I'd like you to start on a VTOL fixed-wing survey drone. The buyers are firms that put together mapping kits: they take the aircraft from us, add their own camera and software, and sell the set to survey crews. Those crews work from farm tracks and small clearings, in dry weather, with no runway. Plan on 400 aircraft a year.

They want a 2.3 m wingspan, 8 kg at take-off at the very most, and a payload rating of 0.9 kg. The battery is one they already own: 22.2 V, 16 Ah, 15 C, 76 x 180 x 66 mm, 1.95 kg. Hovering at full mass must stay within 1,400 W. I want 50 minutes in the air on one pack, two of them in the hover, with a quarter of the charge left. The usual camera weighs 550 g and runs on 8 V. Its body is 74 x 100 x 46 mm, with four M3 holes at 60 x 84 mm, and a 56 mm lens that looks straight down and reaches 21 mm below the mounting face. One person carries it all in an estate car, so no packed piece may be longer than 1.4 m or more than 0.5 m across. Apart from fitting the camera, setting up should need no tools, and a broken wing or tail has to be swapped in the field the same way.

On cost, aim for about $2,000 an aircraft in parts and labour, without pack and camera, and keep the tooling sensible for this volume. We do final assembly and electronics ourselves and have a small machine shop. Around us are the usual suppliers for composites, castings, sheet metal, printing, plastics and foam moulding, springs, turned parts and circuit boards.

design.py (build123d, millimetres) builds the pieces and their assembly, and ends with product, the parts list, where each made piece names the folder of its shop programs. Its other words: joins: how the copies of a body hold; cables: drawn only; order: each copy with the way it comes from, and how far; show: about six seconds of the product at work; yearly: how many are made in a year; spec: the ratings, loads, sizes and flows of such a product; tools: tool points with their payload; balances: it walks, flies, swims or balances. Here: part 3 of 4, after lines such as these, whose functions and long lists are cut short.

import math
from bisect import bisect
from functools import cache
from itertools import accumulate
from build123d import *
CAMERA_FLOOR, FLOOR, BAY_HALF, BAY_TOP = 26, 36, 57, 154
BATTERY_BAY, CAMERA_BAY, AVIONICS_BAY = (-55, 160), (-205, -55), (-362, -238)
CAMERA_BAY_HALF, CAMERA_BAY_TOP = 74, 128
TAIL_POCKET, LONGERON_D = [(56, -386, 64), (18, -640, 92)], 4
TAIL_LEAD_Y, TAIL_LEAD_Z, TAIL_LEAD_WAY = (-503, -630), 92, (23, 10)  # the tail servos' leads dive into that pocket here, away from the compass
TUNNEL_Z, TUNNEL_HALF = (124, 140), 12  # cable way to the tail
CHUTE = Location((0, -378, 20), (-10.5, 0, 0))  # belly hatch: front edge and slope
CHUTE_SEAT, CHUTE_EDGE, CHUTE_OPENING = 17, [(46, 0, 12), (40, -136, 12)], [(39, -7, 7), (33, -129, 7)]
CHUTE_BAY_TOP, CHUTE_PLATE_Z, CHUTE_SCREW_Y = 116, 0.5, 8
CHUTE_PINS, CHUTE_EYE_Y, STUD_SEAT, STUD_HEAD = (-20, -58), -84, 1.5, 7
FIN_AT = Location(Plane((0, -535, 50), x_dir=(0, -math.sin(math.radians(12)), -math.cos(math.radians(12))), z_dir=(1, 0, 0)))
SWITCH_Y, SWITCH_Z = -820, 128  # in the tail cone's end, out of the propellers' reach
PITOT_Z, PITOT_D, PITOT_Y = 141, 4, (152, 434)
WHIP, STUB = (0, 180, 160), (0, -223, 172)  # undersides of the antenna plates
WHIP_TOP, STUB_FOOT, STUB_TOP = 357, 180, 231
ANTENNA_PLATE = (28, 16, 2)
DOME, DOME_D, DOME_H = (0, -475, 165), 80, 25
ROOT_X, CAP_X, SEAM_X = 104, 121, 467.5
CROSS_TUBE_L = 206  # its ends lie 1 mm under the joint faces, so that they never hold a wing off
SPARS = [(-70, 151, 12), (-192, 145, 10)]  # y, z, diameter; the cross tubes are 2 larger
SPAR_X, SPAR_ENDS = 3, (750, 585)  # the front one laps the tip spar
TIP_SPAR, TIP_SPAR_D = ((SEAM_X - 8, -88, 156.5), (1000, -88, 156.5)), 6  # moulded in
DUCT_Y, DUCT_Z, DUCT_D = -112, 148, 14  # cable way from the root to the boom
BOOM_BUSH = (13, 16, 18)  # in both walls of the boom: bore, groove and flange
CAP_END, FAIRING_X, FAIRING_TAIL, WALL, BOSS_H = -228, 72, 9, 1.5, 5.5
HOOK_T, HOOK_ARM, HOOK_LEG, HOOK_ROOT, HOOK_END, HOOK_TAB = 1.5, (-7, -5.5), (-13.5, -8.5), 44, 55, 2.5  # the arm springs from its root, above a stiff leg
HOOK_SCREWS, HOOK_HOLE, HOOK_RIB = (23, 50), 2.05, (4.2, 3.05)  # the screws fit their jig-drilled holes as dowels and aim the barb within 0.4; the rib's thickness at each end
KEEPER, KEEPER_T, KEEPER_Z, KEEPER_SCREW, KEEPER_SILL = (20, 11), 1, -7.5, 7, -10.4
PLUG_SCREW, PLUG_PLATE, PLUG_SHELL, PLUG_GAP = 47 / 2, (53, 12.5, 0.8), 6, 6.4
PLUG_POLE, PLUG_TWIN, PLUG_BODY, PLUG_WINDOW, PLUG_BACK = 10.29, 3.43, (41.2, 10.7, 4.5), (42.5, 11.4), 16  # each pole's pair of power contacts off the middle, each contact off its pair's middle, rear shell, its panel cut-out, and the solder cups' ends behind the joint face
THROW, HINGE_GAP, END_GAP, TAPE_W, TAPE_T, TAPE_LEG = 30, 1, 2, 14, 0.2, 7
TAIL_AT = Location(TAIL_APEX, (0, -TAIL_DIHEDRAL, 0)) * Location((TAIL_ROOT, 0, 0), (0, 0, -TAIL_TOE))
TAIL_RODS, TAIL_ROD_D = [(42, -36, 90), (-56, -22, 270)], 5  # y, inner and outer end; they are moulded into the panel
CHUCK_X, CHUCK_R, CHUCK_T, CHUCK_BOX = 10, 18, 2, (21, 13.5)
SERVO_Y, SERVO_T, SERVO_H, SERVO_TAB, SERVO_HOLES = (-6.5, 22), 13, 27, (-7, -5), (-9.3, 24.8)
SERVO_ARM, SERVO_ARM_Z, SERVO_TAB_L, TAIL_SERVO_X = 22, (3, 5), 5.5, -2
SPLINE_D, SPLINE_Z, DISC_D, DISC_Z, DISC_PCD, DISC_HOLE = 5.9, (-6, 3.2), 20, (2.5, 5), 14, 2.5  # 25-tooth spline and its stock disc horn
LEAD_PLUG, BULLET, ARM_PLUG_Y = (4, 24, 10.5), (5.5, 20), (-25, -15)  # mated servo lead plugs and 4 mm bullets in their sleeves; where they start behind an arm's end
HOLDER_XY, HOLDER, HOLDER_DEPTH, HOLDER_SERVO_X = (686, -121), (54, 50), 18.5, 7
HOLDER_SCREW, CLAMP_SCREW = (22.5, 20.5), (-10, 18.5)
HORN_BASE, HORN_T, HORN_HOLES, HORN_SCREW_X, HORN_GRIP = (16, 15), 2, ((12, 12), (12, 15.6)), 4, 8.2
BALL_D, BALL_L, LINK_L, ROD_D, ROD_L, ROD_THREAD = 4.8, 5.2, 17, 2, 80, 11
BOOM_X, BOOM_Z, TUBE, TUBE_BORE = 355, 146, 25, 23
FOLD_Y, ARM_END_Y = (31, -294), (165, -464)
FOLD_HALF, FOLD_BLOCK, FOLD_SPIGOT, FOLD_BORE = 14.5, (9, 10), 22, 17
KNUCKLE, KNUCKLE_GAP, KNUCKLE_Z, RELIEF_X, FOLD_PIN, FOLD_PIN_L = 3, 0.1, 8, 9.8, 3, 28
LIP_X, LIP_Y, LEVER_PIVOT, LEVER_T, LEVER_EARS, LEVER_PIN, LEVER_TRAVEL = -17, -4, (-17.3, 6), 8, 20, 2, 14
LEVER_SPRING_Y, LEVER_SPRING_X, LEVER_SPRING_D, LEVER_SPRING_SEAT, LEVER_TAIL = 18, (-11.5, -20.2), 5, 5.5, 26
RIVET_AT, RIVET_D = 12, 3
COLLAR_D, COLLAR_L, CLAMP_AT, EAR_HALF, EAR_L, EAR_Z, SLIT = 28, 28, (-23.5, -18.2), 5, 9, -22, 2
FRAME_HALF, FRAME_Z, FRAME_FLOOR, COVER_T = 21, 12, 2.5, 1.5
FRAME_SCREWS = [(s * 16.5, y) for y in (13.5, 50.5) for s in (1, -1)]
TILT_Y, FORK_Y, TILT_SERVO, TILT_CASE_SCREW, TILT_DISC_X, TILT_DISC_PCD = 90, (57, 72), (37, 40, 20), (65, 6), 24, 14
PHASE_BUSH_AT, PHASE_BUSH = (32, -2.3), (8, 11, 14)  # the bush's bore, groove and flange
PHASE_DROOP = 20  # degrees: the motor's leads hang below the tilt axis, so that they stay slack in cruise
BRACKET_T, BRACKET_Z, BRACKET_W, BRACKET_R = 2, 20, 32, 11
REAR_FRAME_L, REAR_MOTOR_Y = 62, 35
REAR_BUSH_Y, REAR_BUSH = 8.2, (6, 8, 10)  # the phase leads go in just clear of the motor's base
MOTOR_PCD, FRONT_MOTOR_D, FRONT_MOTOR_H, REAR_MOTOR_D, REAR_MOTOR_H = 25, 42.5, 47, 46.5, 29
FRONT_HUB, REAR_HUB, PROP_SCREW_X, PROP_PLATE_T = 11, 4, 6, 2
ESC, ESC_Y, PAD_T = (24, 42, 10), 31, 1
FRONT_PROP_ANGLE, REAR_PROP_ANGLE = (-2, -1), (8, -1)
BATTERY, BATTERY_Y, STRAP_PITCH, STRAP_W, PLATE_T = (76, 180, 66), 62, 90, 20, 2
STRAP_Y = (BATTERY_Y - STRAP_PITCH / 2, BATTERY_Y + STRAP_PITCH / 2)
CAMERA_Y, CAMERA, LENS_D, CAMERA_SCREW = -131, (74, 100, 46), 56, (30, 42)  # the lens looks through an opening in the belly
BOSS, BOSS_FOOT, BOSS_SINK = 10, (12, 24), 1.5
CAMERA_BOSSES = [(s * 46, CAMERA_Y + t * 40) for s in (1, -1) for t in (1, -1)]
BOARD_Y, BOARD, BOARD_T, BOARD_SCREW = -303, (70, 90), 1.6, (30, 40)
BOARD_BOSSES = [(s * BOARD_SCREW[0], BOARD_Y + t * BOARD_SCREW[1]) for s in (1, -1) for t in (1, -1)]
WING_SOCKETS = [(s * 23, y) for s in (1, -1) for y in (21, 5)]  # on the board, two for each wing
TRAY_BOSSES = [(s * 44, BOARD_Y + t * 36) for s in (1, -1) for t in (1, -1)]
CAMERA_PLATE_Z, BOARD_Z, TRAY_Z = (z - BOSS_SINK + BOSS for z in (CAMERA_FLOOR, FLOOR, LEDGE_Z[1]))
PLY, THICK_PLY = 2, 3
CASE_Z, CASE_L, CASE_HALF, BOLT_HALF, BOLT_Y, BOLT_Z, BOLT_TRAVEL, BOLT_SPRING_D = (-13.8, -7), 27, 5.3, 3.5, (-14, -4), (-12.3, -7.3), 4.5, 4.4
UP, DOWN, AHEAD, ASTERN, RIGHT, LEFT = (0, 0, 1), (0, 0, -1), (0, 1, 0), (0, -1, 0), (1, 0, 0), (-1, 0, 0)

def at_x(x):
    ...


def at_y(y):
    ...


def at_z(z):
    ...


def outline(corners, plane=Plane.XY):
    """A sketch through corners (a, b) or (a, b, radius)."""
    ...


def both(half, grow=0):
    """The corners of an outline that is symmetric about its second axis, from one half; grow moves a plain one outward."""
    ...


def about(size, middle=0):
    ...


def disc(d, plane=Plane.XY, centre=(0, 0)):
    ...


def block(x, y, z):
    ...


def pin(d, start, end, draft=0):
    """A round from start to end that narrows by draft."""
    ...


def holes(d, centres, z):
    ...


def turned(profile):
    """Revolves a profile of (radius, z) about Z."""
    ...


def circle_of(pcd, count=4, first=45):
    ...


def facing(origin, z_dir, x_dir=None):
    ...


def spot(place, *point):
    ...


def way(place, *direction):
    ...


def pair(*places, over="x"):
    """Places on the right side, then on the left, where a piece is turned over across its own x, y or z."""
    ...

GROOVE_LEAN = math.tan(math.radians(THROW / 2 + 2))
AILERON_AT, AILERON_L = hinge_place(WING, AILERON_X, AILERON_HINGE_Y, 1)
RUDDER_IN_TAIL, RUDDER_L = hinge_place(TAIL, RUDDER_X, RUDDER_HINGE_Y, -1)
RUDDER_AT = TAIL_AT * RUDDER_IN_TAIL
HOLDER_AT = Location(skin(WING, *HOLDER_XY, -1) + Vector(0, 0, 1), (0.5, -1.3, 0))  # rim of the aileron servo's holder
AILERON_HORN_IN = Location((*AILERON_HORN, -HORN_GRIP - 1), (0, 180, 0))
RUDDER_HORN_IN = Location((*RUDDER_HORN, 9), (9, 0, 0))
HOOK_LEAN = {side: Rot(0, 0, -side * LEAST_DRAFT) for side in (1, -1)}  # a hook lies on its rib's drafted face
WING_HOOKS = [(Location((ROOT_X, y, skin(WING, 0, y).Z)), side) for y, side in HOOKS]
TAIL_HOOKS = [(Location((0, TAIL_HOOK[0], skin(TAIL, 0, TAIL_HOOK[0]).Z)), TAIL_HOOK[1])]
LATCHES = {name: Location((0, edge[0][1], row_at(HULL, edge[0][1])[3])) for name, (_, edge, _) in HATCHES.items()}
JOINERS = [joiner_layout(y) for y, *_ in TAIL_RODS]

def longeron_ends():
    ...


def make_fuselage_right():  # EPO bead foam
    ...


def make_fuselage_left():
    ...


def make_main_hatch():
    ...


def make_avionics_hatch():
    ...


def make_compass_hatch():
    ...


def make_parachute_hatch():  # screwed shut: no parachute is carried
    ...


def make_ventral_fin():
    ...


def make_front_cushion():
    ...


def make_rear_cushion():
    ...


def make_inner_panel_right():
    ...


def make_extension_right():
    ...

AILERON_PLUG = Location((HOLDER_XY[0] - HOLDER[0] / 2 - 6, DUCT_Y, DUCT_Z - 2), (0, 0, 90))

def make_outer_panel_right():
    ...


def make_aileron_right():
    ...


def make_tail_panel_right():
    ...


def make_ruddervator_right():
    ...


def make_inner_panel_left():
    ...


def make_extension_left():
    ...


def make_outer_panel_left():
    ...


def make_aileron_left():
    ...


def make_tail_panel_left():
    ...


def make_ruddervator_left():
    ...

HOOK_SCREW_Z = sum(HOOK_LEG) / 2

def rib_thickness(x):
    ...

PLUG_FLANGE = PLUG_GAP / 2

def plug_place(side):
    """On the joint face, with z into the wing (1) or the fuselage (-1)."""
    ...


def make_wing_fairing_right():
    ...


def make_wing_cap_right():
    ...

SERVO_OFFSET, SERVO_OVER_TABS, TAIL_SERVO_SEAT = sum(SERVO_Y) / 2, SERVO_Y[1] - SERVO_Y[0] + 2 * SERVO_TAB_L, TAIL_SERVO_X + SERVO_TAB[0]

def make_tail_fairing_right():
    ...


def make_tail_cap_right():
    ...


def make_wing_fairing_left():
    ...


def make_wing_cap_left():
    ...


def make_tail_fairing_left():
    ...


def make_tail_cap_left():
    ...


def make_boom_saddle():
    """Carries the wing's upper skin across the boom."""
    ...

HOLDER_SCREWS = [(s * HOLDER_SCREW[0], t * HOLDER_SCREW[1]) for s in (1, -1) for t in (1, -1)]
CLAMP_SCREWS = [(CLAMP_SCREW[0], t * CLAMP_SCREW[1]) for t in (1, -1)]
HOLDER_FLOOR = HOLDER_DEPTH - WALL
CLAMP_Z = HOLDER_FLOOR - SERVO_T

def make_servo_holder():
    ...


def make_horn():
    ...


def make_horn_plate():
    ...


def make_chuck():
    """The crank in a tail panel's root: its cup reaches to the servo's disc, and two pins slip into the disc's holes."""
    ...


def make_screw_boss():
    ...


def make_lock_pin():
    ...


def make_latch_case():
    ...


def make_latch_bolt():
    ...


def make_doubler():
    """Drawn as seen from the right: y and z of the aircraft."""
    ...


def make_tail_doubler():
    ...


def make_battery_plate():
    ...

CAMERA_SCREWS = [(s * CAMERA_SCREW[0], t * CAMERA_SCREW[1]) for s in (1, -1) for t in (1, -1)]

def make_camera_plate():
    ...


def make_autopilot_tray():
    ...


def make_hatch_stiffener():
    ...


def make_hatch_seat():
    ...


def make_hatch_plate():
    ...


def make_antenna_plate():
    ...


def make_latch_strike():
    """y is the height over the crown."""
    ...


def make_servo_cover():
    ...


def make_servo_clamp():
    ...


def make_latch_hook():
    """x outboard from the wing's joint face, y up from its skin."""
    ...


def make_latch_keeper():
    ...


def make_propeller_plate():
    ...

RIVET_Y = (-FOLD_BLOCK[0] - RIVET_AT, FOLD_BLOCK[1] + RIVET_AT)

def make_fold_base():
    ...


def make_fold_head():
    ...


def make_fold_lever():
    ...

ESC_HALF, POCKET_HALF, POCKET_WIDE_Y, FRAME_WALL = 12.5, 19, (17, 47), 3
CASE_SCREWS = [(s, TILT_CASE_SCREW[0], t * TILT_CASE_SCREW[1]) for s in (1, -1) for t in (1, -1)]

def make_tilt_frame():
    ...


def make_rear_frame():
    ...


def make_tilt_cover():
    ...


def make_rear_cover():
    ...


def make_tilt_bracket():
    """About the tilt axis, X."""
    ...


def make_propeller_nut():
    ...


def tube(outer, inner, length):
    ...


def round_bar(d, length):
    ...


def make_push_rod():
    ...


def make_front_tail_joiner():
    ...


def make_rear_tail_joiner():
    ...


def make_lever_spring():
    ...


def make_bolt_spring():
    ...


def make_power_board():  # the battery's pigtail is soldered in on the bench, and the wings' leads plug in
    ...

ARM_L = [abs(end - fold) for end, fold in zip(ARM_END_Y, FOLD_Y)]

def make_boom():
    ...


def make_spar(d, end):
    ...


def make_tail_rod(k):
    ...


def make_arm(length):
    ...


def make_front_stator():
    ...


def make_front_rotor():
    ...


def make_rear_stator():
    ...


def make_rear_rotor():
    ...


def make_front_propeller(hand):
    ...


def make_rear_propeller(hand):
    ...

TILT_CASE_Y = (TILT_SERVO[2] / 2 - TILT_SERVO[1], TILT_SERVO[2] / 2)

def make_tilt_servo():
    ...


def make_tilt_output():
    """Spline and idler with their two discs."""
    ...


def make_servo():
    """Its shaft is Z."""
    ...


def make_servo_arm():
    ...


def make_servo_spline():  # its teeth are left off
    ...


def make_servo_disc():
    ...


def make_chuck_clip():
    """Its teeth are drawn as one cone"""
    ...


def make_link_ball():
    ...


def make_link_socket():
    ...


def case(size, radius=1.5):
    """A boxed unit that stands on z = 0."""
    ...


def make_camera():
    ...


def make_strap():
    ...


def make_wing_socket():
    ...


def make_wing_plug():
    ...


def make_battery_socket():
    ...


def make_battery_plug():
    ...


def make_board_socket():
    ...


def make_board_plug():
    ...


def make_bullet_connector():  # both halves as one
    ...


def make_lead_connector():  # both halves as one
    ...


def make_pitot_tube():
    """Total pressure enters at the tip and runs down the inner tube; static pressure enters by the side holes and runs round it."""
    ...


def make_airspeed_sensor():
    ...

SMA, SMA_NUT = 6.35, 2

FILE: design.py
def make_antenna_jack():
    with BuildPart() as jack:
        add(block(about(8), (-7, 4), (-9, 0)))
        extrude(disc(SMA), 11)
    return jack.part


def make_jack_nut():
    return hexagon_nut(SMA, 8, SMA_NUT)


ANTENNA_Z = ANTENNA_PLATE[2] + SMA_NUT


def make_whip():
    top = WHIP_TOP - WHIP[2] - ANTENNA_Z
    with BuildPart() as whip:
        turned([(SMA / 2, 0), (6.25, 0), (6.25, 32), (5.2, 33), (5.2, 36), (6, 37), (5.8, top - 70), (3.2, top - 22), (3, top, 2), (0, top), (0, 9), (SMA / 2, 9)])
    return whip.part


def make_stub():
    foot, top = (z - STUB[2] - ANTENNA_Z for z in (STUB_FOOT + 0.3, STUB_TOP))
    with BuildPart() as stub:
        turned([(SMA / 2, 0), (6, 0), (6, foot), (13.5, foot), (13.5, foot + 13), (13, foot + 14), (12.5, top, 3), (0, top), (0, 9), (SMA / 2, 9)])
    return stub.part


def make_dome():
    def plan(scale, z):
        r = DOME_D / 2 * scale
        points = [Vector(-r * math.sin(a), r * math.cos(a) + 0.18 * r * max(math.cos(a), 0) ** 14, z) for a in (k * math.pi / 18 for k in range(36))]
        return Wire([Edge.make_spline(points, periodic=True)])
    with BuildPart() as dome:
        add(Solid.make_loft([plan(s, z) for s, z in ((0.9, 0), (0.98, 3), (0.99, 8))], ruled=True))
        add(Solid.make_loft([plan(0.96, 7), plan(0.96, 9.5)]))
        add(Solid.make_loft([plan(s, z) for s, z in ((1, 9), (0.985, 13), (0.92, 17.5), (0.78, 21), (0.55, 23.6), (0.25, DOME_H))]))
    return dome.part


def make_safety_switch():  # body and button as one
    with BuildPart() as switch:
        turned([(0, -24), (3.5, -24), (3.5, 0), (5, 0), (5, 3), (3, 3), (3, 9, 1), (0, 9)])
    return switch.part


def make_grommet():
    with BuildPart() as grommet:
        turned([(3, -2), (8.5, -2, 1), (8.5, 0), (5.2, 0), (5.2, CHUTE_SEAT + PLY - STUD_SEAT), (3, CHUTE_SEAT + PLY - STUD_SEAT)])
    return grommet.part


def cable_bush(sizes, wall):
    """In a wall that lies under z = 0."""
    inner, groove, flange = (d / 2 for d in sizes)
    with BuildPart() as bush:
        turned([(inner, 1.5, 0.5), (flange, 1.5, 1), (flange, 0), (groove, 0), (groove, -wall), (flange, -wall), (flange, -wall - 1.5, 1), (inner, -wall - 1.5, 0.5)])
    return bush.part


def make_hinge_tape(length, side):
    """Two strips back to back: one lies on the skin, the other in the groove, so that neither can peel."""
    leg = lambda inset: [(HINGE_GAP / 2 - inset, 0), (HINGE_GAP / 2 - inset, -side), (HINGE_GAP / 2 - inset + GROOVE_LEAN * (TAPE_LEG - 1), -side * TAPE_LEG)]
    with BuildPart() as tape:
        extrude(outline(both([(TAPE_W / 2, side * TAPE_T), (TAPE_W / 2, 0), *leg(0), *leg(TAPE_T)[::-1]]), at_x(END_GAP + 6)), length - 2 * END_GAP - 12, dir=RIGHT)
    return tape.part


# ---------------------------------------------------------------- bought: fasteners

def screw(d, length, head, key=0):
    """head: its profile from the bearing face up; key: across the flats of its socket, or 0 for a cross recess."""
    top = head[-1][1]
    with BuildPart() as piece:
        tip = [(0.2, -length), (d / 2, 0.8 * d - length)] if not key else [(0.38 * d, -length), (d / 2, 0.12 * d - length)]
        turned([(0, -length), *tip, (d / 2, 0), *head, (0, top)])
        with BuildSketch(at_z(top)):
            if key:
                RegularPolygon(key / 2, 6, major_radius=False)
            else:
                Rectangle(2.2, 0.5)
                Rectangle(0.5, 2.2)
        extrude(amount=-0.55 * top, mode=Mode.SUBTRACT)
    return piece.part


def cap_screw(d, length):
    across_head, key = {2: (3.8, 1.5), 3: (5.5, 2.5)}[d]
    return screw(d, length, [(across_head / 2, 0), (across_head / 2, 0.9 * d), (across_head / 2 - 0.08 * d, d)], key)


def button_screw(d, length):
    across_head, high, key = {2.5: (4.7, 1.4, 1.5), 3: (5.7, 1.65, 2)}[d]
    return screw(d, length, [(across_head / 2, 0), (across_head / 2, 0.15 * high), (0.455 * across_head, 0.4 * high), (0.21 * across_head, high)], key)


def tapping_screw(length):
    return screw(2.2, length, [(2.1, 0), (2.1, 1.05), (1.4, 1.83)])


def hexagon_nut(d, flats, high, collar_high=0):
    with BuildPart() as nut:
        with BuildSketch():
            RegularPolygon(flats / 2, 6, major_radius=False)
        extrude(amount=high)
        if collar_high:
            add(pin(0.95 * flats, (0, 0, high), (0, 0, high + collar_high), 25))
        holes(d, [(0, 0)], (0, high + collar_high))
    return nut.part


def dowel(d, length):
    with BuildPart() as piece:
        Cylinder(d / 2, length, align=(Align.CENTER, Align.CENTER, Align.MIN))
        chamfer(piece.edges().filter_by(GeomType.CIRCLE), d / 10)
    return piece.part


RIVET_GRIP, RIVET_HEAD = 4.5, (5.25, 1.8)


def make_rivet():
    with BuildPart() as rivet:
        with BuildSketch(Plane.XZ):
            with BuildLine():
                Polyline((RIVET_HEAD[0] / 2, 0), (RIVET_D / 2, 0), (RIVET_D / 2, -RIVET_GRIP), (RIVET_HEAD[0] / 2, -RIVET_GRIP))
                for z, top in ((0, RIVET_HEAD[1]), (-RIVET_GRIP, -RIVET_GRIP - RIVET_HEAD[1])):
                    TangentArc((0, top), (RIVET_HEAD[0] / 2, z), tangent=(1, 0))
                Line((0, RIVET_HEAD[1]), (0, -RIVET_GRIP - RIVET_HEAD[1]))
            make_face()
        revolve(axis=Axis.Z)
    return rivet.part


# ---------------------------------------------------------------- places of all copies; the right side comes first

HOME, SIDES = Location(), ("right", "left")
OVER = Rot(180, 0, 0)


def on(places, *offsets):
    """Each offset on each place."""
    return [place * (o if isinstance(o, Location) else Location(o)) for place in places for o in offsets]


def at_level(centres, z, turn=HOME):
    return [Location((x, y, z)) * turn for x, y in centres]


TAILS, HOLDERS = pair(TAIL_AT), pair(HOLDER_AT, over="y")
HINGES = pair(AILERON_AT) + pair(RUDDER_AT)
HOOK_PLACES = [*WING_HOOKS, *((TAIL_AT * place, side) for place, side in TAIL_HOOKS)]
KEEPERS = pair(*(place * facing((-WALL - BOSS_H, 0, KEEPER_Z), LEFT, ASTERN) for place, _ in HOOK_PLACES))
SOCKETS, PLUGS = pair(plug_place(-1)), pair(plug_place(1))
FOLDS = pair(Location((BOOM_X, FOLD_Y[0], BOOM_Z)), Location((BOOM_X, FOLD_Y[1], BOOM_Z)) * OVER, over="z")
TILT_FRAMES = pair(Location((BOOM_X, ARM_END_Y[0], BOOM_Z)))
REAR_FRAMES = pair(Location((BOOM_X, ARM_END_Y[1], BOOM_Z), (0, 0, 180)))
TILT_AXES = on(TILT_FRAMES, (0, TILT_Y, 0))
FRONT_MOTORS, REAR_MOTORS = on(TILT_AXES, (0, 0, BRACKET_Z + BRACKET_T)), on(REAR_FRAMES, (0, REAR_MOTOR_Y, FRAME_Z))
FRONT_ROTORS, REAR_ROTORS = ([m * Rot(0, 0, a) for m, a in zip(*both_sides)] for both_sides in ((FRONT_MOTORS, FRONT_PROP_ANGLE), (REAR_MOTORS, REAR_PROP_ANGLE)))
FRONT_PROPS, REAR_PROPS = on(FRONT_ROTORS, (0, 0, FRONT_MOTOR_H)), on(REAR_ROTORS, (0, 0, REAR_MOTOR_H))
PADS = on(TILT_FRAMES, (0, ESC_Y, FRAME_FLOOR - FRAME_Z)) + on(REAR_FRAMES, (0, ESC_Y, -FRAME_Z))

# Linkages, in this order: right aileron, left aileron, right ruddervator, left ruddervator
SURFACES = [f"{side} {name}" for name in ("aileron", "ruddervator") for side in SIDES]
AILERON_SERVO = HOLDER_AT * facing((HOLDER_SERVO_X, SERVO_OFFSET, HOLDER_FLOOR - SERVO_T / 2), RIGHT, UP)
TAIL_SERVO = TAIL_AT * facing((TAIL_SERVO_X, 0, 0), RIGHT, DOWN)
SERVOS = pair(AILERON_SERVO) + pair(TAIL_SERVO)
CRANKS = pair(AILERON_SERVO * Rot(0, 0, 90)) + pair(TAIL_SERVO * Rot(0, 0, 90))
CHUCKS = on(CRANKS[2:], (0, 0, CHUCK_X - TAIL_SERVO_X))
HORN_PLACES = (AILERON_AT * AILERON_HORN_IN, RUDDER_AT * RUDDER_HORN_IN)
HORNS = pair(HORN_PLACES[0]) + pair(HORN_PLACES[1])
CRANK_BALLS = on(CRANKS[:2], (0, SERVO_ARM, SERVO_ARM_Z[1] + BALL_L / 2)) + on(CHUCKS, (0, CHUCK_R, CHUCK_T + BALL_L / 2))
HORN_BALLS = [ball for horn, hole in zip(HORN_PLACES, HORN_HOLES[::-1]) for ball in pair(horn * facing((-HORN_T / 2 - BALL_L / 2, *hole), LEFT))]
BALL_GRIPS = [SERVO_ARM_Z[1] - SERVO_ARM_Z[0]] * 2 + [CHUCK_T] * 2 + [HORN_T] * 4


def link_end(ball, other):
    along, axis = (other.position - ball.position).normalized(), way(ball, *UP)
    return facing(ball.position, axis - along * axis.dot(along), along)


def crank_angle(k, throw):
    """How far the crank of linkage k turns to move its surface by throw."""
    swung = lambda point, place, axis, angle: place.position + (point.position - place.position).rotate(Axis((0, 0, 0), way(place, *axis)), angle)
    length, horn = (HORN_BALLS[k].position - CRANK_BALLS[k].position).length, swung(HORN_BALLS[k], HINGES[k], RIGHT, throw)
    return min((a / 2 for a in range(-120, 121)), key=lambda a: abs((horn - swung(CRANK_BALLS[k], CRANKS[k], UP, a)).length - length))


def on_wall(x, y, z):
    return facing((x, y, z), (-math.copysign(1, x), 0, 0), (0, 0, math.copysign(1, x)))


# Boxed electrics: size and place
UNITS = {
    "Battery": (BATTERY, Location((0, BATTERY_Y, FLOOR + PLATE_T))),
    "Autopilot": ((50, 82, 16), Location((0, BOARD_Y, TRAY_Z + THICK_PLY))),
    "Servo regulator": ((33, 55, 13), on_wall(-BAY_HALF, -305, 72)),
    "Autopilot regulator": ((17, 30, 8), on_wall(BAY_HALF, -335, 82)),
    "Radio regulator": ((17, 30, 8), on_wall(BAY_HALF, -285, 82)),
    "Camera converter": ((17, 30, 8), on_wall(BAY_HALF, -320, 60)),
    "Radio": ((28, 50, 12), on_wall(-BAY_HALF, -15, 112)),
    "Receiver": ((18, 32, 6), on_wall(-BAY_HALF, -300, 133)),
    "Survey receiver": ((34, 50, 9), on_wall(CAMERA_BAY_HALF, -160, 63)),
    "Current sensor": ((17, 36, 21), on_wall(CAMERA_BAY_HALF, -140, 90)),
    "Airspeed sensor": ((27.5, 19.6, 15.1), facing((-20, BATTERY_BAY[1], 127), ASTERN, RIGHT)),
    "Compass": ((22, 30, 8), Location((0, -563, TUNNEL_Z[0])))}
PACK_PLUG_AT = on_wall(BAY_HALF, -18, 128)
BOARD_SOCKETS = [Location((x, BOARD_Y + y, BOARD_Z + BOARD_T)) for x, y in WING_SOCKETS]
# In each arm's end, where they draw out into the opened frame: the controller's two bullets, its signal plug and the tilt servo's plug
BULLET_X, LEAD_PLUG_X, BULLET_Z = BULLET[0] / 2 + 0.27, BULLET[0] + LEAD_PLUG[0] / 2 + 0.8, (0, -4)
BULLETS = [place for frames, z in zip((TILT_FRAMES, REAR_FRAMES), BULLET_Z) for place in on(frames, *((s * BULLET_X, ARM_PLUG_Y[1], z) for s in (1, -1)))]
ARM_PLUGS = on(TILT_FRAMES, *((s * LEAD_PLUG_X, ARM_PLUG_Y[0], 0) for s in (1, -1))) + pair(REAR_FRAMES[0] * Location((LEAD_PLUG_X, ARM_PLUG_Y[0], 0)))
# A tail servo's plug follows it out through the fairing, on the slack that its lead has in the tail's pocket
TAIL_PLUGS = pair(Location((TUNNEL_HALF - LEAD_PLUG[2] / 2, TAIL_LEAD_Y[1] - 4 - LEAD_PLUG[1], TUNNEL_Z[1] - LEAD_PLUG[0] / 2), (0, 90, 0)))
ANTENNAS = [Location(WHIP), Location(STUB, (0, 0, 180))]
CAMERA_PLATE = Location((0, CAMERA_Y, CAMERA_PLATE_Z))
BOSS_SEATS = [*at_level(CAMERA_BOSSES, CAMERA_PLATE_Z), *at_level(BOARD_BOSSES, BOARD_Z), *at_level(TRAY_BOSSES, TRAY_Z)]

AT = {name: [place] for name, (_, place) in UNITS.items()} | {
    "Parachute hatch": [CHUTE], "Ventral fin": [FIN_AT],
    "Hatch stiffener": on([CHUTE], (0, 0, CHUTE_SEAT)), "Hatch plate": on([CHUTE], (0, 0, CHUTE_PLATE_Z)), "Hatch seat": on([CHUTE], (0, 0, CHUTE_PLATE_Z + PLATE_T)),
    "Hatch screw": on([CHUTE], Location((0, CHUTE_SCREW_Y, CHUTE_PLATE_Z)) * OVER),
    "Lock pin": on([CHUTE], *((0, y, STUD_SEAT) for y in CHUTE_PINS)), "Grommet": on([CHUTE], (0, CHUTE_EYE_Y, STUD_SEAT)),
    "Latch case": list(LATCHES.values()), "Latch bolt": list(LATCHES.values()), "Latch strike": on(LATCHES.values(), Location(at_y(PLATE_T))),
    "Bolt spring": on(LATCHES.values(), facing((0, BOLT_Y[0], sum(BOLT_Z) / 2), ASTERN)),
    "Doubler": [Location(at_x(BAY_HALF - PLY)), Location(at_x(-BAY_HALF))], "Tail doubler": [Location((0, 0, TUNNEL_Z[0] - PLY))],
    "Front cross tube": [facing((-CROSS_TUBE_L / 2, *SPARS[0][:2]), RIGHT)], "Rear cross tube": [facing((-CROSS_TUBE_L / 2, *SPARS[1][:2]), RIGHT)],
    "Longeron": pair(facing(longeron_ends()[0], longeron_ends()[1] - longeron_ends()[0])),
    "Board socket": BOARD_SOCKETS, "Board plug": BOARD_SOCKETS, "Bullet connector": BULLETS, "Lead connector": ARM_PLUGS + pair(AILERON_PLUG) + TAIL_PLUGS,
    "Battery plate": [Location((0, BATTERY_Y, FLOOR))], "Strap": [Location((0, y, FLOOR + PLATE_T)) for y in STRAP_Y],
    "Battery socket": [PACK_PLUG_AT], "Battery plug": [PACK_PLUG_AT],
    "Screw boss": on(BOSS_SEATS, (0, 0, -BOSS)),
    "Plate screw": [seat * Location((0, 0, t)) for seat, t in zip(BOSS_SEATS, [THICK_PLY] * 4 + [BOARD_T] * 4 + [THICK_PLY] * 4)],
    "Camera plate": [CAMERA_PLATE], "Camera": on([CAMERA_PLATE], (0, 0, THICK_PLY)), "Camera screw": on([CAMERA_PLATE], *at_level(CAMERA_SCREWS, 0, OVER)),
    "Power board": [Location((0, BOARD_Y, BOARD_Z))], "Autopilot tray": [Location((0, BOARD_Y, TRAY_Z))],
    "Antenna plate": ANTENNAS, "Antenna jack": ANTENNAS, "Jack nut": on(ANTENNAS, (0, 0, ANTENNA_PLATE[2])),
    "Whip antenna": on(ANTENNAS[:1], (0, 0, ANTENNA_Z)), "Stub antenna": on(ANTENNAS[1:], (0, 0, ANTENNA_Z)),
    "Dome": [Location(DOME)], "Pitot tube": [facing((0, PITOT_Y[0], PITOT_Z), AHEAD, RIGHT)], "Safety switch": [facing((0, SWITCH_Y, SWITCH_Z), ASTERN)],
    "Wing socket": SOCKETS, "Wing plug": PLUGS, "Connector screw": on(SOCKETS + PLUGS, *at_level([(PLUG_SCREW, 0), (-PLUG_SCREW, 0)], PLUG_FLANGE, OVER)),
    "Latch hook": pair(*(place * HOOK_LEAN[side] * Rot(90, 0, 0) for place, side in HOOK_PLACES), over="z"),
    "Hook screw": pair(*(place * HOOK_LEAN[side] * facing((x, side * HOOK_T / 2, HOOK_SCREW_Z), (0, side, 0)) for place, side in HOOK_PLACES for x in HOOK_SCREWS)),
    "Hook nut": pair(*(place * HOOK_LEAN[side] * facing((x, -side * (HOOK_T / 2 + rib_thickness(x)), HOOK_SCREW_Z), (0, -side, 0), RIGHT) for place, side in HOOK_PLACES for x in HOOK_SCREWS)),
    "Latch keeper": KEEPERS, "Keeper screw": on(KEEPERS, (KEEPER_SCREW, 0, KEEPER_T), (-KEEPER_SCREW, 0, KEEPER_T)),
    "Front spar": pair(facing((SPAR_X, *SPARS[0][:2]), RIGHT)), "Rear spar": pair(facing((SPAR_X, *SPARS[1][:2]), RIGHT)),
    "Tip spar": pair(facing(TIP_SPAR[0], Vector(TIP_SPAR[1]) - Vector(TIP_SPAR[0]))),
    **{f"{end} tail rod": pair(TAIL_AT * facing((x, y, 0), RIGHT)) for end, (y, x, _) in zip(("Front", "Rear"), TAIL_RODS)},
    "Front tail joiner": [JOINERS[0][0]], "Rear tail joiner": [JOINERS[1][0]],
    "Boom": pair(Location((BOOM_X, 0, BOOM_Z))), "Boom saddle": pair(Location((BOOM_X, 0, 0))),
    "Boom bush": pair(*(facing((BOOM_X + s * TUBE / 2, DUCT_Y, DUCT_Z), (s, 0, 0)) for s in (1, -1))),
    "Aileron tape": pair(AILERON_AT, over="y"), "Ruddervator tape": pair(RUDDER_AT, over="y"),
    "Servo holder": HOLDERS, "Servo clamp": on(HOLDERS, (CLAMP_SCREW[0], 0, CLAMP_Z - WALL)), "Clamp screw": on(HOLDERS, *at_level(CLAMP_SCREWS, CLAMP_Z - WALL, OVER)),
    "Servo cover": on(pair(HOLDER_AT * Location((0, 0, -WALL / 2)), over="z"), (0, 0, -WALL / 2)), "Servo cover screw": on(HOLDERS, *at_level(HOLDER_SCREWS, -WALL, OVER)),
    "Aileron servo": SERVOS[:2], "Aileron servo arm": CRANKS[:2], "Tail servo": SERVOS[2:], "Tail servo spline": CRANKS[2:], "Tail servo disc": CRANKS[2:], "Chuck": CHUCKS,
    "Spline screw": on(CRANKS[2:], (0, 0, DISC_Z[1])),
    "Chuck clip": on(CHUCKS, (0, 0, CHUCK_BOX[0] - CHUCK_X + WALL + 0.2)),
    "Tail servo screw": on(SERVOS[2:], *at_level([(0, y) for y in SERVO_HOLES], SERVO_TAB[1])),
    "Horn": HORNS, "Horn plate": HORNS, "Horn screw": on(HORNS, (HORN_SCREW_X, 0, WALL), (-HORN_SCREW_X, 0, WALL)),
    "Link ball": CRANK_BALLS + HORN_BALLS, "Link socket": [*map(link_end, CRANK_BALLS, HORN_BALLS), *map(link_end, HORN_BALLS, CRANK_BALLS)],
    "Link screw": on(CRANK_BALLS + HORN_BALLS, (0, 0, BALL_L / 2)),
    "Link nut": [ball * Location((0, 0, -BALL_L / 2 - grip)) * OVER for ball, grip in zip(CRANK_BALLS + HORN_BALLS, BALL_GRIPS)],
    "Push rod": [facing((a.position + b.position) / 2, b.position - a.position) * Location((0, 0, -ROD_L / 2)) for a, b in zip(CRANK_BALLS, HORN_BALLS)],
    "Fold base": FOLDS, "Fold head": FOLDS, "Fold lever": FOLDS, "Front arm": FOLDS[::2], "Rear arm": FOLDS[1::2],
    "Fold pin": on(FOLDS, (FOLD_HALF, 0, -FOLD_PIN_L / 2)), "Lever pin": on(FOLDS, (*LEVER_PIVOT, -LEVER_EARS / 2)),
    "Lever spring": on(FOLDS, facing((LEVER_SPRING_X[0], LEVER_SPRING_Y, 0), LEFT)),
    "Boom rivet": on(FOLDS, *(facing((x * TUBE / 2, RIVET_Y[0], z * TUBE / 2), (x, 0, z)) for x, _, z in (UP, DOWN, RIGHT, LEFT))),
    "Arm rivet": on(FOLDS, *(facing((0, RIVET_Y[1], s * TUBE / 2), (0, 0, s)) for s in (1, -1))),
    "Tilt frame": TILT_FRAMES, "Rear frame": REAR_FRAMES, "Collar screw": on(TILT_FRAMES + REAR_FRAMES, facing((EAR_HALF, *CLAMP_AT), RIGHT)),
    "Thermal pad": PADS, "Speed controller": on(PADS, (0, 0, PAD_T)),
    "Tilt cover": on(TILT_FRAMES, (0, 0, FRAME_Z)), "Rear cover": on(REAR_FRAMES, (0, 0, -FRAME_Z - COVER_T)),
    "Frame screw": on(TILT_FRAMES, *at_level(FRAME_SCREWS, FRAME_Z + COVER_T)) + on(REAR_FRAMES, *at_level(FRAME_SCREWS, -FRAME_Z - COVER_T, OVER)),
    "Rear phase bush": on(REAR_FRAMES, (0, REAR_BUSH_Y, FRAME_Z)),
    "Phase bush": on(TILT_FRAMES, facing((-FRAME_HALF, *PHASE_BUSH_AT), LEFT)), "Tilt servo": TILT_AXES, "Tilt servo output": TILT_AXES, "Tilt bracket": TILT_AXES,
    "Case screw": on(TILT_FRAMES, *(facing((s * FRAME_HALF, y, z), (s, 0, 0)) for s, y, z in CASE_SCREWS)),
    "Disc screw": on(TILT_AXES, *(facing((s * (TILT_DISC_X + BRACKET_T), y, z), (s, 0, 0)) for s in (1, -1) for y, z in circle_of(TILT_DISC_PCD))),
    "Front stator": FRONT_MOTORS, "Front rotor right": FRONT_ROTORS[:1], "Front rotor left": FRONT_ROTORS[1:], "Rear stator": REAR_MOTORS, "Rear rotor": REAR_ROTORS,
    "Motor screw": on(FRONT_MOTORS, *at_level(circle_of(MOTOR_PCD), -BRACKET_T, OVER)) + on(REAR_MOTORS, *at_level(circle_of(MOTOR_PCD), -FRAME_FLOOR, OVER)),
    "Front propeller CCW": FRONT_PROPS[:1], "Front propeller CW": FRONT_PROPS[1:], "Rear propeller CW": REAR_PROPS[:1], "Rear propeller CCW": REAR_PROPS[1:],
    "Propeller nut right": on(FRONT_PROPS[:1], (0, 0, FRONT_HUB)), "Propeller nut left": on(FRONT_PROPS[1:], (0, 0, FRONT_HUB)),
    "Propeller plate": on(REAR_PROPS, (0, 0, REAR_HUB)),
    "Propeller screw": on(REAR_PROPS, *((s * PROP_SCREW_X, 0, REAR_HUB + PROP_PLATE_T) for s in (1, -1)))}
for k, side in enumerate(SIDES):
    AT |= {f"{name} {side}": [HOME] for name in ("Fuselage", "Wing fairing", "Wing cap", "Inner panel", "Extension", "Outer panel")}
    AT |= {f"{name} {side}": [TAILS[k]] for name in ("Tail fairing", "Tail cap", "Tail panel")}
    AT |= {f"Aileron {side}": [HINGES[k]], f"Ruddervator {side}": [HINGES[2 + k]]}
AT |= {name: [HOME] for name in ("Main hatch", "Avionics hatch", "Compass hatch", "Front cushion", "Rear cushion")}

def copies(name, piece):
    return [place * piece for place in AT[name]]


if __name__ == "__main__":
    short_screw, long_screw = tapping_screw(6.5), tapping_screw(9.5)
    assembly = Compound(children=[
        *copies("Fuselage right", make_fuselage_right()),  # Fuselage right
        *copies("Fuselage left", make_fuselage_left()),  # Fuselage left
        *copies("Main hatch", make_main_hatch()),  # Main hatch
        *copies("Avionics hatch", make_avionics_hatch()),  # Avionics hatch
        *copies("Compass hatch", make_compass_hatch()),  # Compass hatch
        *copies("Parachute hatch", make_parachute_hatch()),  # Parachute hatch
        *copies("Ventral fin", make_ventral_fin()),  # Ventral fin
        *copies("Front cushion", make_front_cushion()),  # Front cushion
        *copies("Rear cushion", make_rear_cushion()),  # Rear cushion
        *copies("Inner panel right", make_inner_panel_right()),  # Inner panel right
        *copies("Inner panel left", make_inner_panel_left()),  # Inner panel left
        *copies("Extension right", make_extension_right()),  # Extension right
        *copies("Extension left", make_extension_left()),  # Extension left
        *copies("Outer panel right", make_outer_panel_right()),  # Outer panel right
        *copies("Outer panel left", make_outer_panel_left()),  # Outer panel left
        *copies("Aileron right", make_aileron_right()),  # Aileron right
        *copies("Aileron left", make_aileron_left()),  # Aileron left
        *copies("Tail panel right", make_tail_panel_right()),  # Tail panel right
        *copies("Tail panel left", make_tail_panel_left()),  # Tail panel left
        *copies("Ruddervator right", make_ruddervator_right()),  # Ruddervator right
        *copies("Ruddervator left", make_ruddervator_left()),  # Ruddervator left
        *copies("Wing fairing right", make_wing_fairing_right()),  # Wing fairing right
        *copies("Wing fairing left", make_wing_fairing_left()),  # Wing fairing left
        *copies("Wing cap right", make_wing_cap_right()),  # Wing cap right
        *copies("Wing cap left", make_wing_cap_left()),  # Wing cap left
        *copies("Tail fairing right", make_tail_fairing_right()),  # Tail fairing right
        *copies("Tail fairing left", make_tail_fairing_left()),  # Tail fairing left
        *copies("Tail cap right", make_tail_cap_right()),  # Tail cap right
        *copies("Tail cap left", make_tail_cap_left()),  # Tail cap left
        *copies("Boom saddle", make_boom_saddle()),  # Boom saddle
        *copies("Servo holder", make_servo_holder()),  # Servo holder
        *copies("Servo clamp", make_servo_clamp()),  # Servo clamp
        *copies("Servo cover", make_servo_cover()),  # Servo cover
        *copies("Horn", make_horn()),  # Horn
        *copies("Horn plate", make_horn_plate()),  # Horn plate
        *copies("Chuck", make_chuck()),  # Chuck
        *copies("Push rod", make_push_rod()),  # Push rod
        *copies("Screw boss", make_screw_boss()),  # Screw boss
        *copies("Lock pin", make_lock_pin()),  # Lock pin
        *copies("Latch case", make_latch_case()),  # Latch case
        *copies("Latch bolt", make_latch_bolt()),  # Latch bolt
        *copies("Latch strike", make_latch_strike()),  # Latch strike
        *copies("Bolt spring", make_bolt_spring()),  # Bolt spring
        *copies("Latch hook", make_latch_hook()),  # Latch hook
        *copies("Latch keeper", make_latch_keeper()),  # Latch keeper
        *copies("Doubler", make_doubler()),  # Doubler
        *copies("Tail doubler", make_tail_doubler()),  # Tail doubler
        *copies("Battery plate", make_battery_plate()),  # Battery plate
        *copies("Camera plate", make_camera_plate()),  # Camera plate
        *copies("Autopilot tray", make_autopilot_tray()),  # Autopilot tray
        *copies("Hatch stiffener", make_hatch_stiffener()),  # Hatch stiffener
        *copies("Hatch seat", make_hatch_seat()),  # Hatch seat
        *copies("Hatch plate", make_hatch_plate()),  # Hatch plate
        *copies("Antenna plate", make_antenna_plate()),  # Antenna plate
        *copies("Front tail joiner", make_front_tail_joiner()),  # Front tail joiner
        *copies("Rear tail joiner", make_rear_tail_joiner()),  # Rear tail joiner
        *copies("Power board", make_power_board()),  # Power board
        *copies("Fold base", make_fold_base()),  # Fold base
        *copies("Fold head", make_fold_head()),  # Fold head
        *copies("Fold lever", make_fold_lever()),  # Fold lever
        *copies("Lever spring", make_lever_spring()),  # Lever spring
        *copies("Tilt frame", make_tilt_frame()),  # Tilt frame
        *copies("Tilt cover", make_tilt_cover()),  # Tilt cover
        *copies("Tilt bracket", make_tilt_bracket()),  # Tilt bracket
        *copies("Rear frame", make_rear_frame()),  # Rear frame
        *copies("Rear cover", make_rear_cover()),  # Rear cover
        *copies("Propeller plate", make_propeller_plate()),  # Propeller plate
        *copies("Propeller nut right", make_propeller_nut()),  # Propeller nut right
        *copies("Propeller nut left", make_propeller_nut()),  # Propeller nut left
        *copies("Front cross tube", tube(SPARS[0][2] + 2, SPARS[0][2], CROSS_TUBE_L)),  # Front cross tube
        *copies("Rear cross tube", tube(SPARS[1][2] + 2, SPARS[1][2], CROSS_TUBE_L)),  # Rear cross tube
        *copies("Front spar", make_spar(SPARS[0][2], SPAR_ENDS[0])),  # Front spar
        *copies("Rear spar", make_spar(SPARS[1][2], SPAR_ENDS[1])),  # Rear spar
        *copies("Tip spar", round_bar(TIP_SPAR_D, math.dist(*TIP_SPAR))),  # Tip spar
        *copies("Front tail rod", make_tail_rod(0)),  # Front tail rod
        *copies("Rear tail rod", make_tail_rod(1)),  # Rear tail rod
        *copies("Longeron", round_bar(LONGERON_D, math.dist(*longeron_ends()))),  # Longeron
        *copies("Boom", make_boom()),  # Boom
        *copies("Front arm", make_arm(ARM_L[0])),  # Front arm
        *copies("Rear arm", make_arm(ARM_L[1])),  # Rear arm
        *copies("Front stator", make_front_stator()),  # Front stator
        *copies("Front rotor right", make_front_rotor()),  # Front rotor right
        *copies("Front rotor left", make_front_rotor()),  # Front rotor left
        *copies("Rear stator", make_rear_stator()),  # Rear stator
        *copies("Rear rotor", make_rear_rotor()),  # Rear rotor
        *copies("Front propeller CCW", make_front_propeller(1)),  # Front propeller CCW
        *copies("Front propeller CW", make_front_propeller(-1)),  # Front propeller CW
        *copies("Rear propeller CCW", make_rear_propeller(1)),  # Rear propeller CCW
        *copies("Rear propeller CW", make_rear_propeller(-1)),  # Rear propeller CW
        *copies("Speed controller", case(ESC)),  # Speed controller
        *copies("Thermal pad", case((*ESC[:2], PAD_T))),  # Thermal pad
        *copies("Tilt servo", make_tilt_servo()),  # Tilt servo
        *copies("Tilt servo output", make_tilt_output()),  # Tilt servo output
        *copies("Aileron servo", make_servo()),  # Aileron servo
        *copies("Aileron servo arm", make_servo_arm()),  # Aileron servo arm
        *copies("Tail servo", make_servo()),  # Tail servo
        *copies("Tail servo spline", make_servo_spline()),  # Tail servo spline
        *copies("Tail servo disc", make_servo_disc()),  # Tail servo disc
        *copies("Link ball", make_link_ball()),  # Link ball
        *copies("Link socket", make_link_socket()),  # Link socket
        *copies("Aileron tape", make_hinge_tape(AILERON_L, 1)),  # Aileron tape
        *copies("Ruddervator tape", make_hinge_tape(RUDDER_L, -1)),  # Ruddervator tape
        *copies("Battery", case(UNITS["Battery"][0])),  # Battery
        *copies("Autopilot", case(UNITS["Autopilot"][0])),  # Autopilot
        *copies("Servo regulator", case(UNITS["Servo regulator"][0])),  # Servo regulator
        *copies("Autopilot regulator", case(UNITS["Autopilot regulator"][0])),  # Autopilot regulator
        *copies("Radio regulator", case(UNITS["Radio regulator"][0])),  # Radio regulator
        *copies("Camera converter", case(UNITS["Camera converter"][0])),  # Camera converter
        *copies("Radio", case(UNITS["Radio"][0])),  # Radio
        *copies("Receiver", case(UNITS["Receiver"][0])),  # Receiver
        *copies("Survey receiver", case(UNITS["Survey receiver"][0])),  # Survey receiver
        *copies("Current sensor", case(UNITS["Current sensor"][0])),  # Current sensor
        *copies("Airspeed sensor", make_airspeed_sensor()),  # Airspeed sensor
        *copies("Pitot tube", make_pitot_tube()),  # Pitot tube
        *copies("Compass", case(UNITS["Compass"][0])),  # Compass
        *copies("Camera", make_camera()),  # Camera
        *copies("Strap", make_strap()),  # Strap
        *copies("Battery socket", make_battery_socket()),  # Battery socket
        *copies("Battery plug", make_battery_plug()),  # Battery plug
        *copies("Board socket", make_board_socket()),  # Board socket
        *copies("Board plug", make_board_plug()),  # Board plug
        *copies("Bullet connector", make_bullet_connector()),  # Bullet connector
        *copies("Lead connector", make_lead_connector()),  # Lead connector
        *copies("Wing socket", make_wing_socket()),  # Wing socket
        *copies("Wing plug", make_wing_plug()),  # Wing plug
        *copies("Antenna jack", make_antenna_jack()),  # Antenna jack
        *copies("Jack nut", make_jack_nut()),  # Jack nut
        *copies("Dome", make_dome()),  # Dome
        *copies("Safety switch", make_safety_switch()),  # Safety switch
        *copies("Grommet", make_grommet()),  # Grommet
        *copies("Phase bush", cable_bush(PHASE_BUSH, FRAME_HALF - POCKET_HALF)),  # Phase bush
        *copies("Rear phase bush", cable_bush(REAR_BUSH, FRAME_FLOOR)),  # Rear phase bush
        *copies("Boom bush", cable_bush(BOOM_BUSH, (TUBE - TUBE_BORE) / 2)),  # Boom bush
        *copies("Chuck clip", make_chuck_clip()),  # Chuck clip
        *copies("Whip antenna", make_whip()),  # Whip antenna
        *copies("Stub antenna", make_stub()),  # Stub antenna
        *copies("Hatch screw", short_screw),  # Hatch screw
        *copies("Connector screw", short_screw),  # Connector screw
        *copies("Keeper screw", short_screw),  # Keeper screw
        *copies("Clamp screw", short_screw),  # Clamp screw
        *copies("Servo cover screw", short_screw),  # Servo cover screw
        *copies("Tail servo screw", short_screw),  # Tail servo screw
        *copies("Horn screw", short_screw),  # Horn screw
        *copies("Plate screw", long_screw),  # Plate screw
        *copies("Camera screw", button_screw(3, 8)),  # Camera screw
        *copies("Spline screw", button_screw(3, 6)),  # Spline screw
        *copies("Link screw", cap_screw(2, 10)),  # Link screw
        *copies("Link nut", hexagon_nut(2, 4, 1.6, 0.6)),  # Link nut
        *copies("Hook screw", cap_screw(2, 8)),  # Hook screw
        *copies("Hook nut", hexagon_nut(2, 4, 1.6, 0.6)),  # Hook nut
        *copies("Fold pin", dowel(FOLD_PIN, FOLD_PIN_L)),  # Fold pin
        *copies("Lever pin", dowel(LEVER_PIN, LEVER_EARS)),  # Lever pin
        *copies("Boom rivet", make_rivet()),  # Boom rivet
        *copies("Arm rivet", make_rivet()),  # Arm rivet
        *copies("Collar screw", cap_screw(3, 10)),  # Collar screw
        *copies("Frame screw", button_screw(2.5, 6)),  # Frame screw
        *copies("Case screw", cap_screw(2, 8)),  # Case screw
        *copies("Disc screw", button_screw(2.5, 5)),  # Disc screw
        *copies("Motor screw", button_screw(3, 6)),  # Motor screw
        *copies("Propeller screw", button_screw(3, 10)),  # Propeller screw
    ])


# ---------------------------------------------------------------- wiring

def listed(v):
    return [round(c, 3) for c in v]


BEND, TIGHT_BEND = 3.4, 3  # a cable's bend radius, in diameters


def lead(d, colour, *route, jacket="rubber", bend=BEND):
    """A cable along corner points with rounded bends; a name among them is the body that carries the points after it."""
    body, points = "frame", []
    for item in route:
        if isinstance(item, str):
            body = item
        else:
            points.append((body, Vector(item)))
    ways = [(b - a).normalized() for (_, a), (_, b) in zip(points, points[1:])]
    through = [(*points[0], ways[0])]
    for (body, corner), before, after in zip(points[1:], ways, ways[1:]):
        reach = max(bend * d * math.tan(math.radians(before.get_angle(after)) / 2), 1)
        through += [(body, corner - before * reach, before), (body, corner + after * reach, after)]
    through.append((*points[-1], ways[-1]))
    return {"d": d, "finish": f"{colour} {jacket}", "through": [[body, listed(p), listed(w)] for body, p, w in through]}


def ribbon(d, colours, *route):
    """Cores that lie side by side along one route."""
    points = [Vector(p) for p in route if not isinstance(p, str)]
    ways = [(b - a).normalized() for a, b in zip(points, points[1:])]
    side = (ways[0].cross(Vector(UP)) if abs(ways[0].Z) < 0.9 else ways[0].cross(Vector(AHEAD))).normalized()
    shifts = [side]
    for before, after in zip(ways, ways[1:]):
        shifts.append(side - before * (side.dot(after) / (1 + before.dot(after))))
        side = shifts[-1] - after * shifts[-1].dot(after)
    cores = []
    for k, colour in enumerate(colours):
        shifted = (p + shift * (k - (len(colours) - 1) / 2) * d for p, shift in zip(points, [*shifts, side]))
        cores.append(lead(d, colour, *(item if isinstance(item, str) else next(shifted) for item in route)))
    return cores


def waves(swing, crests, steepest=90):
    """Corners (along, across) of a cable that snakes from side to side in arcs of one radius."""
    radius = swing / (1 - math.cos(math.radians(steepest)))
    first = math.degrees(math.acos(1 - swing / 2 / radius))
    slopes = [0, first, 0, *(a for k in range(1, crests) for a in ((-1) ** k * steepest, 0)), (-1) ** crests * first, 0]
    reaches = [radius * math.tan(math.radians(abs(b - a)) / 2) for a, b in zip(slopes, slopes[1:])]
    steps = [Vector(before + after, 0).rotate(Axis.Z, slope) for slope, before, after in zip(slopes, [0, *reaches], reaches)]
    return [(corner.X, corner.Y) for corner in accumulate(steps)]


BATTERY_D, POWER_D, PHASE_D, SUPPLY_D, TILT_D, SIGNAL_D, COAX_D = 6.5, 3.4, 2.4, 1.6, 1.3, 0.9, 1.8  # 8, 14, 16, 20, 22 and 26 AWG silicone wire, RG178
HOSE_D, SLEEVE_D = 3, 11
POLES = ((1, "red"), (-1, "black"))
SUPPLY, SERVO_LEAD, SIGNAL, THREE_CORES, BUS = ("red", "black"), ("brown", "red", "orange"), ("white", "black"), ("white", "yellow", "black"), ("red", "white", "yellow", "black")
TERMINAL_PITCH, BATTERY_TERMINAL = 12, 33  # on the power board
TAPS = {"Servo regulator": (-25, -14), "Radio regulator": (25, -8), "Camera converter": (25, -18), "Autopilot regulator": (25, -28), "sense": (-8, -38)}


def pad(x, y, above=0):
    return x, BOARD_Y + y, BOARD_Z + BOARD_T + above


def wing_cables(k):
    """The loom is made on the bench and drawn in from the root: its plugs pass the duct, the grommets and the folds one after another."""
    side, s = SIDES[k], 1 - 2 * k
    duct = lambda x, dy, dz: (s * x, DUCT_Y + dy, DUCT_Z + dz)
    boom = lambda dx, y, dz: (s * (BOOM_X + dx), y, BOOM_Z + dz)
    root = lambda pin_y, pin_z, dy, dz, dx: [duct(ROOT_X + PLUG_BACK, pin_y, pin_z), duct(124, pin_y, pin_z), duct(146, dy, dz), duct(BOOM_X + dx, dy, dz)]
    esc_y, esc_top, half = ESC_Y - ESC[1] / 2, PAD_T + ESC[2] - FRAME_Z, POWER_D / 2 + 0.1
    spigot_end, thin_x = FOLD_BLOCK[1] + FOLD_SPIGOT, 5.6

    def through_fold(dx, dz, end, arm):
        """As far as the plug in the arm's end. Folding draws up to 26 mm of a lead out of the arm; its waves there hold 27 mm and more. Thin leads snake beside the power pair."""
        fold, sense = FOLD_Y[end], 1 - 2 * end
        start, x, plug_x, corners = (spigot_end + 7, math.copysign(thin_x, dz), LEAD_PLUG_X, waves(7.3, 4)) if dz else (spigot_end, dx, BULLET_X, waves(9.6, 3, 86))
        plug_x, plug_y, plug_z = math.copysign(plug_x, x), ARM_END_Y[end] + sense * ARM_PLUG_Y[not dz], 0 if dz else BULLET_Z[end]
        return [boom(dx, fold - sense * 36, dz), arm, *([boom(dx, fold + sense * (spigot_end - 3), dz), boom(x, fold + sense * (start - 2), 0)] if dz else []),
                *(boom(x if y < corners[-1][0] else plug_x, fold + sense * (start + y), z) for y, z in corners), boom(plug_x, plug_y, plug_z)]

    def forward(dx, dz):
        return [boom(dx, -84, dz - 6), boom(dx, -56, dz - 6), *through_fold(dx, dz, 0, arms[0])]

    def aft(dx, dz):
        x = math.copysign(thin_x, dz) if dz else dx
        return [boom(x, -176, 7.7), boom(x, -208, 7.7), *through_fold(dx, dz, 1, arms[1])]

    def in_frame(end, *points):
        return [arms[end], *(boom(x, ARM_END_Y[end] + (1 - 2 * end) * y, z) for x, y, z in points)]

    arms, plug_end, cables = (f"{side} front arm", f"{side} rear arm"), ARM_PLUG_Y[0] + LEAD_PLUG[1], []
    for pole, colour in POLES:
        cables += [lead(POWER_D, colour, *root(PLUG_POLE * pole + PLUG_TWIN, -1, half * pole, -half, -half * pole), *forward(-half * pole, 0), bend=TIGHT_BEND),
                   lead(POWER_D, colour, *root(PLUG_POLE * pole - PLUG_TWIN, 1, half * pole, half, half * pole), *aft(half * pole, 0), bend=TIGHT_BEND),
                   *(lead(POWER_D, colour, *in_frame(end, (x, ARM_PLUG_Y[1] + BULLET[1], z), (x, esc_y, z))) for end, x, z in zip((0, 1), (-BULLET_X * pole, BULLET_X * pole), BULLET_Z))]
    aileron_plug = [spot(AILERON_PLUG, 0, y, 0).X for y in (LEAD_PLUG[1], 0)]
    cables += [*ribbon(SIGNAL_D, SIGNAL, *root(2, -1, 4.8, -1, -5), *forward(0, -2.6)), *ribbon(SIGNAL_D, SIGNAL, *root(-2, 0, -4.8, 1, -thin_x), *aft(0, -2.6)),
               *(core for end in (0, 1) for core in ribbon(SIGNAL_D, SIGNAL, *in_frame(end, (-LEAD_PLUG_X, plug_end, -2), (-6.5, esc_y, -5)))),
               *ribbon(TILT_D, SERVO_LEAD, *root(0, 1.5, 0, 4.7, 5.8), boom(5.8, -84, -6), *forward(0, 2.6)[1:]),
               *(lead(TILT_D, colour, *in_frame(0, (LEAD_PLUG_X, plug_end, 2 * core), (6.6, 6, 2.5 + core), (-core, 16, 7), (-core, TILT_Y + TILT_CASE_Y[0], 7))) for core, colour in zip((-TILT_D, 0, TILT_D), SERVO_LEAD)),
               *ribbon(SIGNAL_D, SERVO_LEAD, *root(0, -1.5, 0, -4.7, 10), duct(BOOM_X + 15, 0, -2), duct(aileron_plug[0], 0, -2)),
               *ribbon(SIGNAL_D, SERVO_LEAD, duct(aileron_plug[1], 0, -2), duct(HOLDER_XY[0] + HOLDER_SERVO_X - SERVO_H, 0, -2))]
    for fold, sense, end in zip(FOLD_Y, (1, -1), ("front", "rear")):  # braided sleeve over all leads in a fold, tied on the boom's side and free to slide in the arm
        cables.append(lead(SLEEVE_D, "black", boom(0, fold - sense * 34, 0), f"{side} {end} arm", boom(0, fold + sense * (spigot_end - 3), 0), jacket="fabric"))
    frame, rear, loop_x, inlet = TILT_FRAMES[k], REAR_FRAMES[k], -35, BRACKET_Z + BRACKET_T + POWER_D
    for dy, dz in circle_of(POWER_D / math.sin(math.radians(60)), 3, 90):  # the front motor's three leads lie in a triangle
        x, y, z, turn_y = loop_x + dy, PHASE_BUSH_AT[0] + dy, PHASE_BUSH_AT[1] + dz, TILT_Y - dz
        low = z - (turn_y - PHASE_BUSH_AT[0]) * math.tan(math.radians(PHASE_DROOP))
        cables.append(lead(POWER_D, "black", f"{side} front arm", *(spot(frame, *p) for p in ((-ESC[0] / 2, y, z), (x, y, z), (x, turn_y, low))), f"{side} tilt",
                           *(spot(frame, *p) for p in ((x, turn_y, inlet - dy), (0.3 - FRONT_MOTOR_D / 2, turn_y, inlet - dy)))))
    rim = REAR_MOTOR_Y - (REAR_MOTOR_D - 2.5) / 2
    for x, dy in ((-1.25, 0.6), (0, -1.6), (1.25, 0.6)):
        down = [(2 * x, rim + 0.2, FRAME_Z + 5), (x, REAR_BUSH_Y + dy, FRAME_Z + 1.5), (x, REAR_BUSH_Y + dy, esc_top + 1.3)]
        cables.append(lead(PHASE_D, "black", f"{side} rear arm", *(spot(rear, *p) for p in (*down, (4 * x, ESC_Y + 8, esc_top + 1.3), (4 * x, ESC_Y + 18, esc_top)))))
    return cables
